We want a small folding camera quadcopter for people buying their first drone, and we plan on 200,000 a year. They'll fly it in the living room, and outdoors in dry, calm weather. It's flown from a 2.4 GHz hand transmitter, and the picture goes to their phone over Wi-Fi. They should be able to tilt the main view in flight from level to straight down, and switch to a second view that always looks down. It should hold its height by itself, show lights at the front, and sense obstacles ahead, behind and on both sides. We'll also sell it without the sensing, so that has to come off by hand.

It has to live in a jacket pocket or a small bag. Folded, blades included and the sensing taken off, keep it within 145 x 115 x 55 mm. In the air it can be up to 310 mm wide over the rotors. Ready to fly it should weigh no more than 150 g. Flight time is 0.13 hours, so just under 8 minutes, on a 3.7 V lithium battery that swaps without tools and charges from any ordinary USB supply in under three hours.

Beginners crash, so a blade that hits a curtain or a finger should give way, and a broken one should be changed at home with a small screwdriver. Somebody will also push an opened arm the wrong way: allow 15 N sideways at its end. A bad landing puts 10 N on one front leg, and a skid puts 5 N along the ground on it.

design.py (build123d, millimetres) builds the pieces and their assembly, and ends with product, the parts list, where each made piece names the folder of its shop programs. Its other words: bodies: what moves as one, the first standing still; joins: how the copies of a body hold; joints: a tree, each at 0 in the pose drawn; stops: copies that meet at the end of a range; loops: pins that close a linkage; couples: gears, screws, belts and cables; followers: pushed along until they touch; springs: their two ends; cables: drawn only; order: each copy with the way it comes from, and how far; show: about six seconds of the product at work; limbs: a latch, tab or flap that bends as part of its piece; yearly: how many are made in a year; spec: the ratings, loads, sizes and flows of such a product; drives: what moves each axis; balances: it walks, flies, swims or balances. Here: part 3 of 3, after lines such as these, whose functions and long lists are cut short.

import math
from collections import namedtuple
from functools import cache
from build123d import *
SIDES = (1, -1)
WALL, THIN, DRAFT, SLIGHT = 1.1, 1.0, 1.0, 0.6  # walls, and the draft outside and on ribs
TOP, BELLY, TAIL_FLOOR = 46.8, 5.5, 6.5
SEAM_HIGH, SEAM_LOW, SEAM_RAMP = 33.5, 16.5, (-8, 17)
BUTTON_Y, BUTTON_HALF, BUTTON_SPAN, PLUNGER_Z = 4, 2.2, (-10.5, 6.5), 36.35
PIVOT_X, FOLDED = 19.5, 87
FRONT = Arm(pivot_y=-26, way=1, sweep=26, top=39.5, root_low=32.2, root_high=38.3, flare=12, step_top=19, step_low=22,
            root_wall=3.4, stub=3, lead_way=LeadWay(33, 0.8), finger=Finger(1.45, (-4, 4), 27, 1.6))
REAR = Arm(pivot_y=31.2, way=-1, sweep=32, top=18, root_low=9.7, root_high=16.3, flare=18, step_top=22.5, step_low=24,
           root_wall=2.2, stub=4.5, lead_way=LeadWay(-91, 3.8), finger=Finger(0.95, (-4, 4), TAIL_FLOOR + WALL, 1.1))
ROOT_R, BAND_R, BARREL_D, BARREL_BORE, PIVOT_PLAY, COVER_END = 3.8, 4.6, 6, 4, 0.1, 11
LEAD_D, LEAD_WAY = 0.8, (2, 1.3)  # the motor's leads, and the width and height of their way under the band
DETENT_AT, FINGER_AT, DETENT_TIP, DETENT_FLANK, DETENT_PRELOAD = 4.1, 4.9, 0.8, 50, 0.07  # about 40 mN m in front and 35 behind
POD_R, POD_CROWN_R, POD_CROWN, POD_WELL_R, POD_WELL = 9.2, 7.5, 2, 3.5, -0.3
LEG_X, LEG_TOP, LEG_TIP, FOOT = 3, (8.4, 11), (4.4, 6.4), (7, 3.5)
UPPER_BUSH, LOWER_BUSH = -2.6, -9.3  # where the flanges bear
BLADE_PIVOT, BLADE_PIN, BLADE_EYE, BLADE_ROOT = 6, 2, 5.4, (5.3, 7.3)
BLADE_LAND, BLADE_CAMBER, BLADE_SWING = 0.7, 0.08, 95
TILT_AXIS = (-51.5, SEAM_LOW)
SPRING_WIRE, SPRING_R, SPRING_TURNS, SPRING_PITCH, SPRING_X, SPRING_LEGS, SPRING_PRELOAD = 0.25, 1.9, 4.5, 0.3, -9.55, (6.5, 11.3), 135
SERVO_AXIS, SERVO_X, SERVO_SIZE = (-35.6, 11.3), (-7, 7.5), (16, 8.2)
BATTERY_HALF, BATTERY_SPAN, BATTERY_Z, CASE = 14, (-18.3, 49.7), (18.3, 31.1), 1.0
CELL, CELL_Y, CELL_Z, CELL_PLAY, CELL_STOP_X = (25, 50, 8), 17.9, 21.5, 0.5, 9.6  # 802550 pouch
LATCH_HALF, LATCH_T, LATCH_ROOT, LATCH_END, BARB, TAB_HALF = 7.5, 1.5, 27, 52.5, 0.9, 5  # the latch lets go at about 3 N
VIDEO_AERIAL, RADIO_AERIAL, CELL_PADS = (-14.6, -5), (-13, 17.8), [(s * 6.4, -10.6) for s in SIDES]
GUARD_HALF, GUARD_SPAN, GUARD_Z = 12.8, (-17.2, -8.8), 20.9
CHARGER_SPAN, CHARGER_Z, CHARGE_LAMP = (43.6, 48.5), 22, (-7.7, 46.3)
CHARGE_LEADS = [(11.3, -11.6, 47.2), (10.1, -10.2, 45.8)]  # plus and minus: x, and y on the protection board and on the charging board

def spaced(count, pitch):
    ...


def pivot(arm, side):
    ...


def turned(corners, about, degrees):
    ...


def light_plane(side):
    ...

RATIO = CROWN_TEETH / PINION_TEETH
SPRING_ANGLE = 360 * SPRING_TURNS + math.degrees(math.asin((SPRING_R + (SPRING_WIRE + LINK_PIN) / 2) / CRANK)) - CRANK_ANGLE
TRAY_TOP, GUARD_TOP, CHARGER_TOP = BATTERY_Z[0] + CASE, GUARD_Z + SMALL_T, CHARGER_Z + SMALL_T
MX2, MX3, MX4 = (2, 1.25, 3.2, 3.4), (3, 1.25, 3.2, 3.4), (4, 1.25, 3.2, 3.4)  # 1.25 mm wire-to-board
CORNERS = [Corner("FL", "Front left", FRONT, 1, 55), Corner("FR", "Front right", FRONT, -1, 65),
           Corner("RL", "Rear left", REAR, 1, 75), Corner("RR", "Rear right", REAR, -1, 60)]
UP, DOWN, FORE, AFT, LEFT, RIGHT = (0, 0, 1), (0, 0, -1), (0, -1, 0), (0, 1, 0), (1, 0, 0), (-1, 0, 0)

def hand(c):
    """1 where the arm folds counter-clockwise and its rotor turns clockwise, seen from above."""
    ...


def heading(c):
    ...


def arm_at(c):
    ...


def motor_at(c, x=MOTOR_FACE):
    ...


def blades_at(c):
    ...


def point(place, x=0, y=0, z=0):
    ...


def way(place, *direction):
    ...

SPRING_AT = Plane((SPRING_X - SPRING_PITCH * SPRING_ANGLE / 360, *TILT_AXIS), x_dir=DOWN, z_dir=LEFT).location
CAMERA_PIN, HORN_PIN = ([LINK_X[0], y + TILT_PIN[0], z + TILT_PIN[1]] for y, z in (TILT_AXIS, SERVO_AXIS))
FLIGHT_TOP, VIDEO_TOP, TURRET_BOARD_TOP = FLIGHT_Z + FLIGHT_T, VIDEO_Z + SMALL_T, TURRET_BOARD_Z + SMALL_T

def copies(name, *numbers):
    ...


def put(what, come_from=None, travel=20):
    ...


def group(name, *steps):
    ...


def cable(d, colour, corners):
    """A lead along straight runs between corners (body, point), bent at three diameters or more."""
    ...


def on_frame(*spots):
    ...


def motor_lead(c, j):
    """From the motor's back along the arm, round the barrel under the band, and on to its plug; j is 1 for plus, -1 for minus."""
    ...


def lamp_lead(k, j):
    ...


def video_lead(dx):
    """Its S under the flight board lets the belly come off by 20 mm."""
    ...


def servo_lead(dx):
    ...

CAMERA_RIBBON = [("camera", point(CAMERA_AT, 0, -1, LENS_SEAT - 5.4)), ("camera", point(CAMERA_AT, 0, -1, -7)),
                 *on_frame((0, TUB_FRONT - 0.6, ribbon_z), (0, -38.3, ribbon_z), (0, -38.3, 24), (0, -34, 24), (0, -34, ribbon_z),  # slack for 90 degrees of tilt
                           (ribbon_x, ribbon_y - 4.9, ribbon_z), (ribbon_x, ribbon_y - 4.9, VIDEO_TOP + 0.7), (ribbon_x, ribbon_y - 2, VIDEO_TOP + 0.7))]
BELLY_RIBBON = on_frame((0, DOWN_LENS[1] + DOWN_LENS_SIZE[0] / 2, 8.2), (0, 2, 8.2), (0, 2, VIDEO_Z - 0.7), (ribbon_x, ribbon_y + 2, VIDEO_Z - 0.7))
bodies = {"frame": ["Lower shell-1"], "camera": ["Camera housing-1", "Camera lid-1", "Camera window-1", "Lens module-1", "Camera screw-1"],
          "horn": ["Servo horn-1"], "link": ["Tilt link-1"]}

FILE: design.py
joints = [{"name": "camera tilt", "type": "hinge", "on": "frame", "moves": "horn", "at": [SERVO_X[0], *SERVO_AXIS], "axis": LEFT, "range": [0, 90]},
          {"name": "trunnions", "type": "hinge", "on": "frame", "moves": "camera", "at": [0, *TILT_AXIS], "axis": LEFT},
          {"name": "link pin", "type": "hinge", "on": "horn", "moves": "link", "at": HORN_PIN, "axis": LEFT}]
drives = [{"joint": "camera tilt", "by": ["Servo case-1", "Servo horn-1"], "rated": 0.01, "peak": 0.02, "speed": 60}]
joins, couples, stops, limbs, followers, cables, arm_groups = [], [], [], [], [], [], []
STOWED = {}  # hubs across the arms, blades swung back
blade_count, motor_count = {"Blade A": 0, "Blade B": 0}, {"Motor": 0, "Reverse motor": 0}
MOTOR_SOCKET_COPIES = copies("Motor socket", 1, 2) + copies("Rear motor socket", 1, 2)
for n, c in enumerate(CORNERS, 1):
    arm, cover, tag, h, kind = f"{c.name} arm-1", f"{c.name} cover-1", c.tag, hand(c), "Blade A" if hand(c) > 0 else "Blade B"
    blades = copies(kind, blade_count[kind] + 1, blade_count[kind] + 2)
    blade_count[kind] += 2
    motor = "Reverse motor" if h > 0 else "Motor"  # seen from its shaft's end, a motor turns the other way than its rotor does from above
    motor_count[motor] += 1
    can, spindle, socket = f"{motor} can-{motor_count[motor]}", f"{motor} rotor-{motor_count[motor]}", MOTOR_SOCKET_COPIES[n - 1]
    screws, (upper, lower) = copies("Pod screw", 2 * n - 1, 2 * n) + [f"Arm screw-{n}", f"Collar screw-{n}"], copies("Bush", 2 * n - 1, 2 * n)
    pads = copies("Motor pad", 2 * n - 1, 2 * n)
    shell, fold, outward = "Top shell-1" if c.arm is FRONT else "Lower shell-1", FOLDED + c.arm.sweep, way(arm_at(c), 1, 0, 0)
    across_arm = heading(c) + 90 + (10 * h if c.arm is REAR else 0)  # the rear blades lie beside the body, and point away from it
    stow = {f"rotor {tag}": (-h * (across_arm - c.rotor_angle) + 180) % 360 - 180, f"blade {tag} 1": -h * 88, f"blade {tag} 2": h * 88}
    STOWED.update(stow)
    bodies.update({f"arm {tag}": [arm, cover, can, upper, lower, *screws, *pads], f"motor {tag}": [spindle, f"Pinion-{n}"],
                   f"rotor {tag}": [f"{piece}-{n}" for piece in ("Rotor shaft", "Crown gear", "Hub", "Hub cap", "Hub screw")],
                   f"blade {tag} 1": blades[:1], f"blade {tag} 2": blades[1:]})
    joints += [{"name": f"fold {tag}", "type": "hinge", "on": "frame", "moves": f"arm {tag}", "at": [*pivot(c.arm, c.side), c.arm.root_high], "axis": [0, 0, h],
                "range": [0, fold], "holds_by": ["Lower shell-1", arm], "after": stow, "lifted": c.arm is FRONT},
               {"name": f"rotor {tag}", "type": "hinge", "on": f"arm {tag}", "moves": f"rotor {tag}", "at": point(arm_at(c), z=UPPER_BUSH), "axis": [0, 0, -h]},
               {"name": f"motor {tag}", "type": "hinge", "on": f"arm {tag}", "moves": f"motor {tag}", "at": point(motor_at(c)), "axis": outward},
               # The blades have no stops: they swing freely, a little further than this, and spinning throws them straight
               *[{"name": f"blade {tag} {k}", "type": "hinge", "on": f"rotor {tag}", "moves": f"blade {tag} {k}", "at": point(at, z=sum(BLADE_ROOT) / 2), "axis": [0, 0, -h],
                  "range": [-BLADE_SWING, BLADE_SWING], "holds_by": "load"} for k, at in enumerate(blades_at(c), 1)]]
    stops += [{"joint": f"fold {tag}", "at": at, "between": [arm, shell]} for at in (0, fold)]  # the ends of the slot in that shell
    couples.append({"follows": f"motor {tag}", "drive": f"rotor {tag}", "ratio": h * RATIO, "between": [f"Pinion-{n}", f"Crown gear-{n}"]})
    # The motor gives 0.8 mN m for long (1.3 A; the rotor hovers at 5,400 rpm) and 1.2 at full throttle (7,000 rpm, 1.9 A); the stage passes 88%
    drives.append({"joint": f"rotor {tag}", "by": [can, spindle], "rated": 0.0037, "peak": 0.0056, "speed": 42000})
    joins += [[f"Pinion-{n}", spindle, "press"], [f"Crown gear-{n}", f"Rotor shaft-{n}", "press"], [f"Hub-{n}", f"Rotor shaft-{n}", "press"],
              [upper, arm, "press"], [lower, cover, "press"], *[[one, arm, "glue"] for one in pads],  # the pads are self-adhesive
              [socket, "Flight board-1", "solder"], [f"Motor plug-{n}", socket, "press"]]  # a friction lock, pulled by hand
    thick, (y0, y1), foot, wedge_height = c.arm.finger
    x0, x1 = sorted(c.side * (PIVOT_X - r) for r in (FINGER_AT + thick + 0.3, DETENT_AT - 0.2))
    lean = math.degrees((BAND_R + 0.05 - DETENT_AT) / (c.arm.root_high - wedge_height - foot - 0.3))
    limbs.append({"name": f"detent {tag}", "of": "Lower shell-1", "box": [[x0, c.arm.pivot_y + y0 - 0.3, foot + 0.2], [x1, c.arm.pivot_y + y1 + 0.3, c.arm.root_high]],
                  "at": [c.side * (PIVOT_X - FINGER_AT - thick / 2), c.arm.pivot_y, foot + 0.2], "axis": [0, -c.side, 0], "range": [0, round(lean, 1)]})
    followers.append({"joint": f"detent {tag}", "between": [f"detent {tag}", arm], "toward": -1})
    cables += [cable(LEAD_D, colour, motor_lead(c, j)) for j, colour in zip(SIDES, ("white", "black") if h > 0 else ("red", "blue"))]
    arm_groups += [group(f"motor {tag}", put([can, spindle]), put(f"Pinion-{n}", outward, 6)),
                   group(f"spindle {tag}", put(f"Rotor shaft-{n}"), put(f"Crown gear-{n}", DOWN, 10)),
                   group(f"cover {tag}", put(cover), put(lower, UP, 8)),
                   group(f"arm {tag}", put(arm), put(upper, DOWN, 12), put(pads, DOWN, 10), put(f"@motor {tag}", DOWN, 12), put(f"@spindle {tag}", DOWN, 18),
                         put(f"Hub-{n}", UP, 6),  # while the shaft's lower end is still free for the anvil
                         put(f"@cover {tag}", DOWN, 12), put(screws, DOWN, 12), put(blades, UP, 6), put(f"Hub cap-{n}", UP, 6), put(f"Hub screw-{n}", UP, 6))]
# "after" gives only the order of folding, and nothing locks: blades first, then the rear arms, whose place the front legs sweep over
for joint in joints:
    if joint["name"] in ("fold FL", "fold FR"):
        rear = "R" + joint["name"][-1]
        joint["after"] = {**{name: at for name, at in STOWED.items() if rear in name}, f"fold {rear}": FOLDED + REAR.sweep, **joint["after"]}

limbs += [{"name": "power button", "of": "Top shell-1", "box": [[-BUTTON_HALF - 0.2, BUTTON_SPAN[0], FLIGHT_TOP], [BUTTON_HALF + 0.2, BUTTON_SPAN[1] + 0.2, TOP + 0.8]],
           "at": [0, BUTTON_SPAN[0], TOP - WALL / 2], "axis": RIGHT, "range": [0, 2.2]},
          {"name": "battery latch", "of": "Battery tray-1", "box": [[-LATCH_HALF - 0.4, LATCH_ROOT, BATTERY_Z[0] - BARB - 0.1], [LATCH_HALF + 0.4, LATCH_END + 0.1, BATTERY_Z[0] + LATCH_T + 0.1]],
           "at": [0, LATCH_ROOT, BATTERY_Z[0] + LATCH_T / 2], "axis": LEFT, "range": [0, 4.5]}]

# Supply rails
#   VBAT  3.7 V (3.0 to 4.2), 8.3 A at full throttle: cell -> protection board, which cuts off at about 13 A -> battery socket and plug -> flight board
#   VSW   VBAT, 0.65 A, through a 1 A resettable fuse and a high-side switch that the power button works by way of an open-drain, 5 V tolerant pin of the controller: video board and turret
#   3V0   3.0 V, 60 mA: regulator on the flight board, for controller, gyro, barometer and radio
#   3V3   3.3 V, 300 mA: regulator on the video board, fed with VSW by the video lead; two more give the lens modules 2.8 V and 1.2 V
#   VBUS  5 V, 0.5 A: Micro-USB socket in the battery's tail -> charger and lamp on the charging board -> two leads under the cell -> protection board -> cell
# Loads and inputs
#   4 motors, 1.9 A each at full throttle: one MOSFET, one 20 milliohm shunt and one JST PH socket (2 A) each on the flight board, and two leads round the arm's barrel
#     A blocked motor (0.52 ohm) would draw 7 A: the controller reads each shunt, holds the current to 2 A by the pulse width, and cuts a motor that stays there for 0.3 s
#   2 headlights, 15 mA each: one MOSFET on the flight board; two leads each
#   tilt servo, 0.25 A: VSW and a pulse from the video board; three leads
#   2 lens modules, one at a time: a 24-way ribbon each to the video board, drawn by its thickness
#     The front one packs its frames as JPEG itself: 25 a second at 800 x 600, about 6 Mbit/s, and stills at 1600 x 1200
#   turret, 0.1 A: VSW, a command line and the receiver's echo by the four-pin plug; its controller pulses the emitters
#   stop: the radio's stop command or the power button makes the controller drop all four gates, which have pull-downs
cables += [*[cable(0.6, colour, lamp_lead(k, j)) for k in (0, 1) for j, colour in zip(SIDES, ("red", "black"))],
           *[cable(0.6, colour, video_lead(dx)) for dx, colour in zip(spaced(4, MX4[1]), ("red", "black", "yellow", "white"))],
           *[cable(0.6, colour, servo_lead(dx)) for dx, colour in zip(spaced(3, MX3[1]), ("brown", "red", "orange"))],
           cable(0.2, "amber", CAMERA_RIBBON), cable(0.2, "amber", BELLY_RIBBON),
           *[cable(1.5, colour, on_frame((x, CELL_Y - CELL[1] / 2, GUARD_TOP + 5.5), (x, y, GUARD_TOP + 3.5), (x, y, GUARD_TOP)))
             for (x, y), colour in zip(CELL_PADS, ("red", "black"))],
           *[cable(0.6, colour, on_frame((x, y0, GUARD_Z), (x, y0 + 1.2, TRAY_TOP + 0.5), (x, y1 - 1.5, TRAY_TOP + 0.5), (x, y1, CHARGER_Z)))
             for (x, y0, y1), colour in zip(CHARGE_LEADS, ("red", "black"))],
           cable(0.6, "grey", on_frame((*RADIO_AERIAL, FLIGHT_TOP), (*RADIO_AERIAL, 40), (RADIO_AERIAL[0], RADIO_AERIAL[1] - 25, 40))),  # quarter-wave aerials
           cable(1, "black", on_frame((*VIDEO_AERIAL, VIDEO_TOP), (*VIDEO_AERIAL, SEAM_LOW - 1.2), (VIDEO_AERIAL[0] + 27, VIDEO_AERIAL[1], SEAM_LOW - 1.2)))]

DARK, BLACK = "#38383b plastic", "#1c1c1e plastic"
MOTORS = {name: f"coreless brushed DC motor 8520 {sense}, 3.7 V 1.9 A, 51000 rpm idle, knurled shaft, {leads} on pins 1 and 2 of its plug"
          for name, sense, leads in (("Motor", "CW", "red and blue"), ("Reverse motor", "CCW", "white and black"))}
SERVO = "micro servo 2 g, 3.7 V, with horn"
SCREWS = {"Shell screw": "1.7x6", "Pod screw": "1.4x6", "Hub screw": "1.4x4", "Video board screw": "1.4x4",
          **{name: "1.4x5" for name in ("Nose screw", "Belly screw", "Arm screw", "Collar screw", "Camera screw", "Flight board screw", "Turret screw")}}
CONNECTORS = {"Motor socket": ("JST PH socket B2B-PH-K, 2 A", 0.1), "Rear motor socket": ("JST PH socket B2B-PH-SM4-TB, 2 A", 0.2),
              "Motor plug": ("JST PH plug PHR-2, 2 A", 0.05),
              "Lamp socket": ("1.25 mm side-entry socket, 2 ways", 0.04), "Lamp plug": ("1.25 mm plug, 2 ways", 0.02),
              "Servo socket": ("1.25 mm side-entry socket, 3 ways", 0.05), "Servo plug": ("1.25 mm plug, 3 ways", 0.03),
              "Video socket": ("1.25 mm side-entry socket, 4 ways", 0.06), "Video plug": ("1.25 mm plug, 4 ways", 0.03)}


def made(name, material="ABS", finish=DARK, **more):
    return {name: {"folder": name.lower().replace(" ", "_"), "material": material, "finish": finish, **more}}


def bought(name, what, material, finish, grams):
    return {name: {"bought": what, "material": material, "finish": finish, "grams": grams}}

pieces = {name: entry for some in [
    *[made(name) for name in ("Lower shell", "Top shell", "Nose", "Belly cover", "Camera housing", "Camera lid", "Turret base", "Turret top", "Battery tray", "Battery lid", "Hub", "Hub cap")],
    *[made(f"{c.name} {part}") for c in CORNERS for part in ("arm", "cover")],
    made("Blade A", "PP"), made("Blade B", "PP"), made("Crown gear", "acetal (POM)", "white plastic"), made("Tilt link", "acetal (POM)", BLACK),
    made("Pinion", "PA6", "white plastic"), made("Rotor shaft", "stainless steel 304", "stainless steel"),
    made("Headlight lens", "PS", "clear"), made("Camera window", "acrylic", "clear"), made("Turret face", "ABS", "#2a2626 plastic"),
    made("Barometer foam", "foam", "black foam"), *[made(name, "foam", "black foam", folder="foam_pad") for name in ("Motor pad", "Servo pad")],
    *[made(name, "FR4", "green") for name in ("Flight board", "Video board", "Turret board", "Protection board", "Charging board")],
    made("Tilt spring", "spring steel", "steel", flexible=True),
    *[bought(f"{name} can", what, "steel", "nickel", 4.85) for name, what in MOTORS.items()],
    *[bought(f"{name} rotor", what, "steel", "steel", 0.15) for name, what in MOTORS.items()],
    bought("Servo case", SERVO, "ABS", BLACK, 1.9), bought("Servo horn", SERVO, "acetal (POM)", "white plastic", 0.1),
    bought("Bush", "sintered bronze flanged bush 1.5 x 3 x 3, flange 4 x 0.5, oil-filled", "sintered bronze", "bronze", 0.1),
    bought("Cell", "lithium polymer pouch cell 802550, 3.7 V 800 mAh 15 C", "aluminium", "silver", 18),
    bought("Lens module", "camera module OV2640, 2 MP with JPEG encoder, lens and 24-way ribbon", "PC", "#14323c plastic", 0.6),
    bought("Belly lens module", "camera module GC0308, 0.3 MP, with lens and 24-way ribbon", "PC", BLACK, 0.3),
    bought("Headlight lamp", "white LED, 3 mm, 3 V 20 mA 0.06 W", "epoxy", "white plastic", 0.1),
    bought("Infrared emitter", "infrared LED, 3 mm, 940 nm, 1.3 V 20 mA 0.03 W", "epoxy", "#1e2a55 plastic", 0.1),
    bought("Infrared receiver", "infrared receiver module, 38 kHz, top view, 4 mm dome, legs at 2 mm, 3 V 0.002 W", "epoxy", BLACK, 0.2),
    bought("Turret plug", "board-to-board connector, long pin header, 4 contacts, 2 mm, 1 A", "PA6", BLACK, 0.3), bought("Turret socket", "board-to-board connector, socket, 4 contacts, 2 mm, 1 A", "PA6", BLACK, 0.2),
    bought("Battery plug", "blade battery connector, 3 ways, 2.5 mm, 10 A", "PA6", BLACK, 0.6),
    bought("Battery socket", "blade battery socket, 3 ways, 2.5 mm, 10 A", "PA6", BLACK, 0.4),
    bought("Charging socket", "Micro-USB B socket 10118194, 5 V 1.8 A", "steel", "nickel", 0.2),
    *[bought(name, what, "PA6", "white plastic", grams) for name, (what, grams) in CONNECTORS.items()],
    {name: {"bought": f"TAPPING {size}", "finish": "blackened steel"} for name, size in SCREWS.items()},
] for name, entry in some.items()}

TURRET_PARTS = copies("Infrared emitter", 1, 2, 3, 4) + ["Infrared receiver-1"]
joins += [*[[part, "Flight board-1", "solder"] for part in ("Lamp socket-1", "Lamp socket-2", "Video socket-1", "Turret socket-1", "Battery plug-1")],
          *[[part, "Video board-1", "solder"] for part in ("Video socket-2", "Servo socket-1")],
          *[[part, "Turret board-1", "solder"] for part in [*TURRET_PARTS, "Turret plug-1"]],
          *[[f"{kind} plug-{n}", f"{kind} socket-{n}", "press"] for kind, n in (("Lamp", 1), ("Lamp", 2), ("Video", 1), ("Video", 2), ("Servo", 1))],  # friction locks
          *[[f"Headlight lens-{n}", part, "glue"] for n in (1, 2) for part in ("Nose-1", f"Headlight lamp-{n}")],
          ["Battery socket-1", "Protection board-1", "solder"], ["Charging socket-1", "Charging board-1", "solder"],
          ["Barometer foam-1", "Flight board-1", "glue"], ["Cell-1", "Battery tray-1", "glue"],  # double-sided tape
          *[[one, "Servo case-1", "glue"] for one in copies("Servo pad", 1, 2)],  # self-adhesive
          ["Battery lid-1", "Battery tray-1", "weld"],  # by ultrasound, on a ridge that melts away and isn't drawn
          ["Battery tray-1", "Lower shell-1", "snap"], ["Turret base-1", "Top shell-1", "snap"],
          ["Camera window-1", "Camera housing-1", "glue"], ["Lens module-1", "Camera housing-1", "glue"], ["Belly lens module-1", "Belly cover-1", "glue"]]

order = [
    *arm_groups,
    group("flight board", put("Flight board-1"), put([*MOTOR_SOCKET_COPIES, *copies("Lamp socket", 1, 2), "Video socket-1", "Turret socket-1", "Barometer foam-1"], UP, 5),
          put("Battery plug-1", DOWN, 5)),
    group("nose", put("Nose-1"), *[step for n, s in enumerate(SIDES, 1) for step in (put(f"Headlight lens-{n}", tuple(light_plane(s).z_dir), 8),
                                                                                    put(f"Headlight lamp-{n}", tuple(-light_plane(s).z_dir), 8))]),
    group("camera", put("Camera housing-1"), put("Camera window-1", FORE, 5), put("Lens module-1", AFT, 14), put("Camera lid-1", AFT, 6), put("Camera screw-1", AFT, 8),
          put("Tilt spring-1", RIGHT, 8)),
    group("tilt drive", put("Tilt link-1"), put(["Servo case-1", "Servo horn-1"], LEFT, 6), put("@camera", LEFT, 8)),
    group("video board", put("Video board-1"), put(["Video socket-2", "Servo socket-1"], UP, 5), put("Video plug-2", FORE, 6)),
    group("belly", put("Belly cover-1"), put("Belly lens module-1", UP, 14), put("@video board", UP, 10), put(copies("Video board screw", 1, 2), UP, 12), put("@tilt drive", UP, 14),
          put("Servo plug-1", FORE, 6), put(copies("Servo pad", 1, 2), UP, 8)),
    group("turret board", put("Turret board-1"), put(TURRET_PARTS, UP, 5), put("Turret plug-1", DOWN, 5), put("Turret face-1", FORE, 8)),
    group("turret", put("Turret base-1"), put("@turret board", UP, 26), put("Turret top-1", UP, 14), put(copies("Turret screw", 1, 2), DOWN, 14)),
    group("protection board", put("Protection board-1"), put("Battery socket-1", UP, 5)),
    group("charging board", put("Charging board-1"), put("Charging socket-1", UP, 5)),
    group("battery", put("Battery tray-1"), put(["@charging board", "@protection board", "Cell-1"], UP, 6), put("Battery lid-1", UP, 14)),
    # The video lead's free plug goes up through the deck as the belly goes on. Each arm stays on its post by itself, and its leads need no threading
    put("Lower shell-1"), put("@belly", DOWN, 25), put(copies("Belly screw", 1, 2, 3), DOWN, 14),
    put("@flight board", UP, 16), put(copies("Flight board screw", 1, 2, 3, 4), UP, 14), put("Video plug-1", FORE, 6),
    *[put(f"@arm {c.tag}", UP, 45) for c in CORNERS[::-1]], put(copies("Motor plug", 1, 2, 3, 4), UP, 10),
    put("@nose", UP, 12), put(copies("Nose screw", 1, 2), DOWN, 8), put(copies("Lamp plug", 1, 2), FORE, 6),
    put("Top shell-1", UP, 35), put(copies("Shell screw", 1, 2, 3, 4), DOWN, 20),
    put("@turret", UP, 20), put("@battery", AFT, 70),
]

SPRING_TIP = point(SPRING_AT, *turned([(SPRING_R, -SPRING_LEGS[0])], (0, 0), -SPRING_ANGLE)[0], SPRING_PITCH * SPRING_ANGLE / 360)
FOLDS = {f"fold {c.tag}": FOLDED + c.arm.sweep for c in CORNERS}
product = {
    "name": "Folding camera quadcopter with infrared turret",
    "yearly": 200000,
    "pieces": pieces,
    "bodies": bodies,
    "joins": joins,
    "joints": joints,
    "stops": stops,
    "loops": [{"between": ["link", "camera"], "at": CAMERA_PIN, "axis": LEFT}],
    "couples": couples,
    "limbs": limbs,
    "followers": followers,
    "springs": [{"copy": "Tilt spring-1", "from": ["frame", point(SPRING_AT, SPRING_R, SPRING_LEGS[1])], "to": ["camera", SPRING_TIP]}],
    "drives": drives,
    "balances": True,
    "cables": cables,
    "order": order,
    "show": [{"light": True, "seconds": 0.3},
             {"move": {**{f"rotor {c.tag}": 1080 for c in CORNERS}, "camera tilt": 90}, "seconds": 1.8, "steady": True},
             {"move": {**{f"rotor {c.tag}": 2160 for c in CORNERS}, "camera tilt": 0}, "seconds": 1.8, "steady": True},
             {"move": {name: at + 2160 * name.startswith("rotor") for name, at in STOWED.items()}, "seconds": 0.7},
             {"move": {name: at for name, at in FOLDS.items() if name[5] == "R"}, "seconds": 1},
             {"move": {name: at for name, at in FOLDS.items() if name[5] == "F"}, "seconds": 1}],
    "spec": {"grams": 111, "volts": 3.7, "watts": 17, "run_hours": 0.13,
             "loads": [*[{"on": f"Hub-{n}", "newtons": 0.55, "way": UP} for n in (1, 2, 3, 4)],  # full thrust
                       # a hand on the pod that forces an open arm against its stop
                       *[{"on": f"{c.name} arm-1", "newtons": 15, "at": point(arm_at(c), 0, hand(c) * POD_R, -2), "way": way(arm_at(c), 0, -hand(c), 0)} for c in CORNERS],
                       # a hard landing on one front leg, and a skid on it
                       *[{"on": f"{c.name} cover-1", "newtons": newtons, "at": point(arm_at(c), LEG_X, 0, -FRONT.top), "way": way(arm_at(c), *push)}
                         for c in CORNERS if c.arm is FRONT for newtons, push in ((10, UP), (5, (-1, 0, 0)))]]},
}
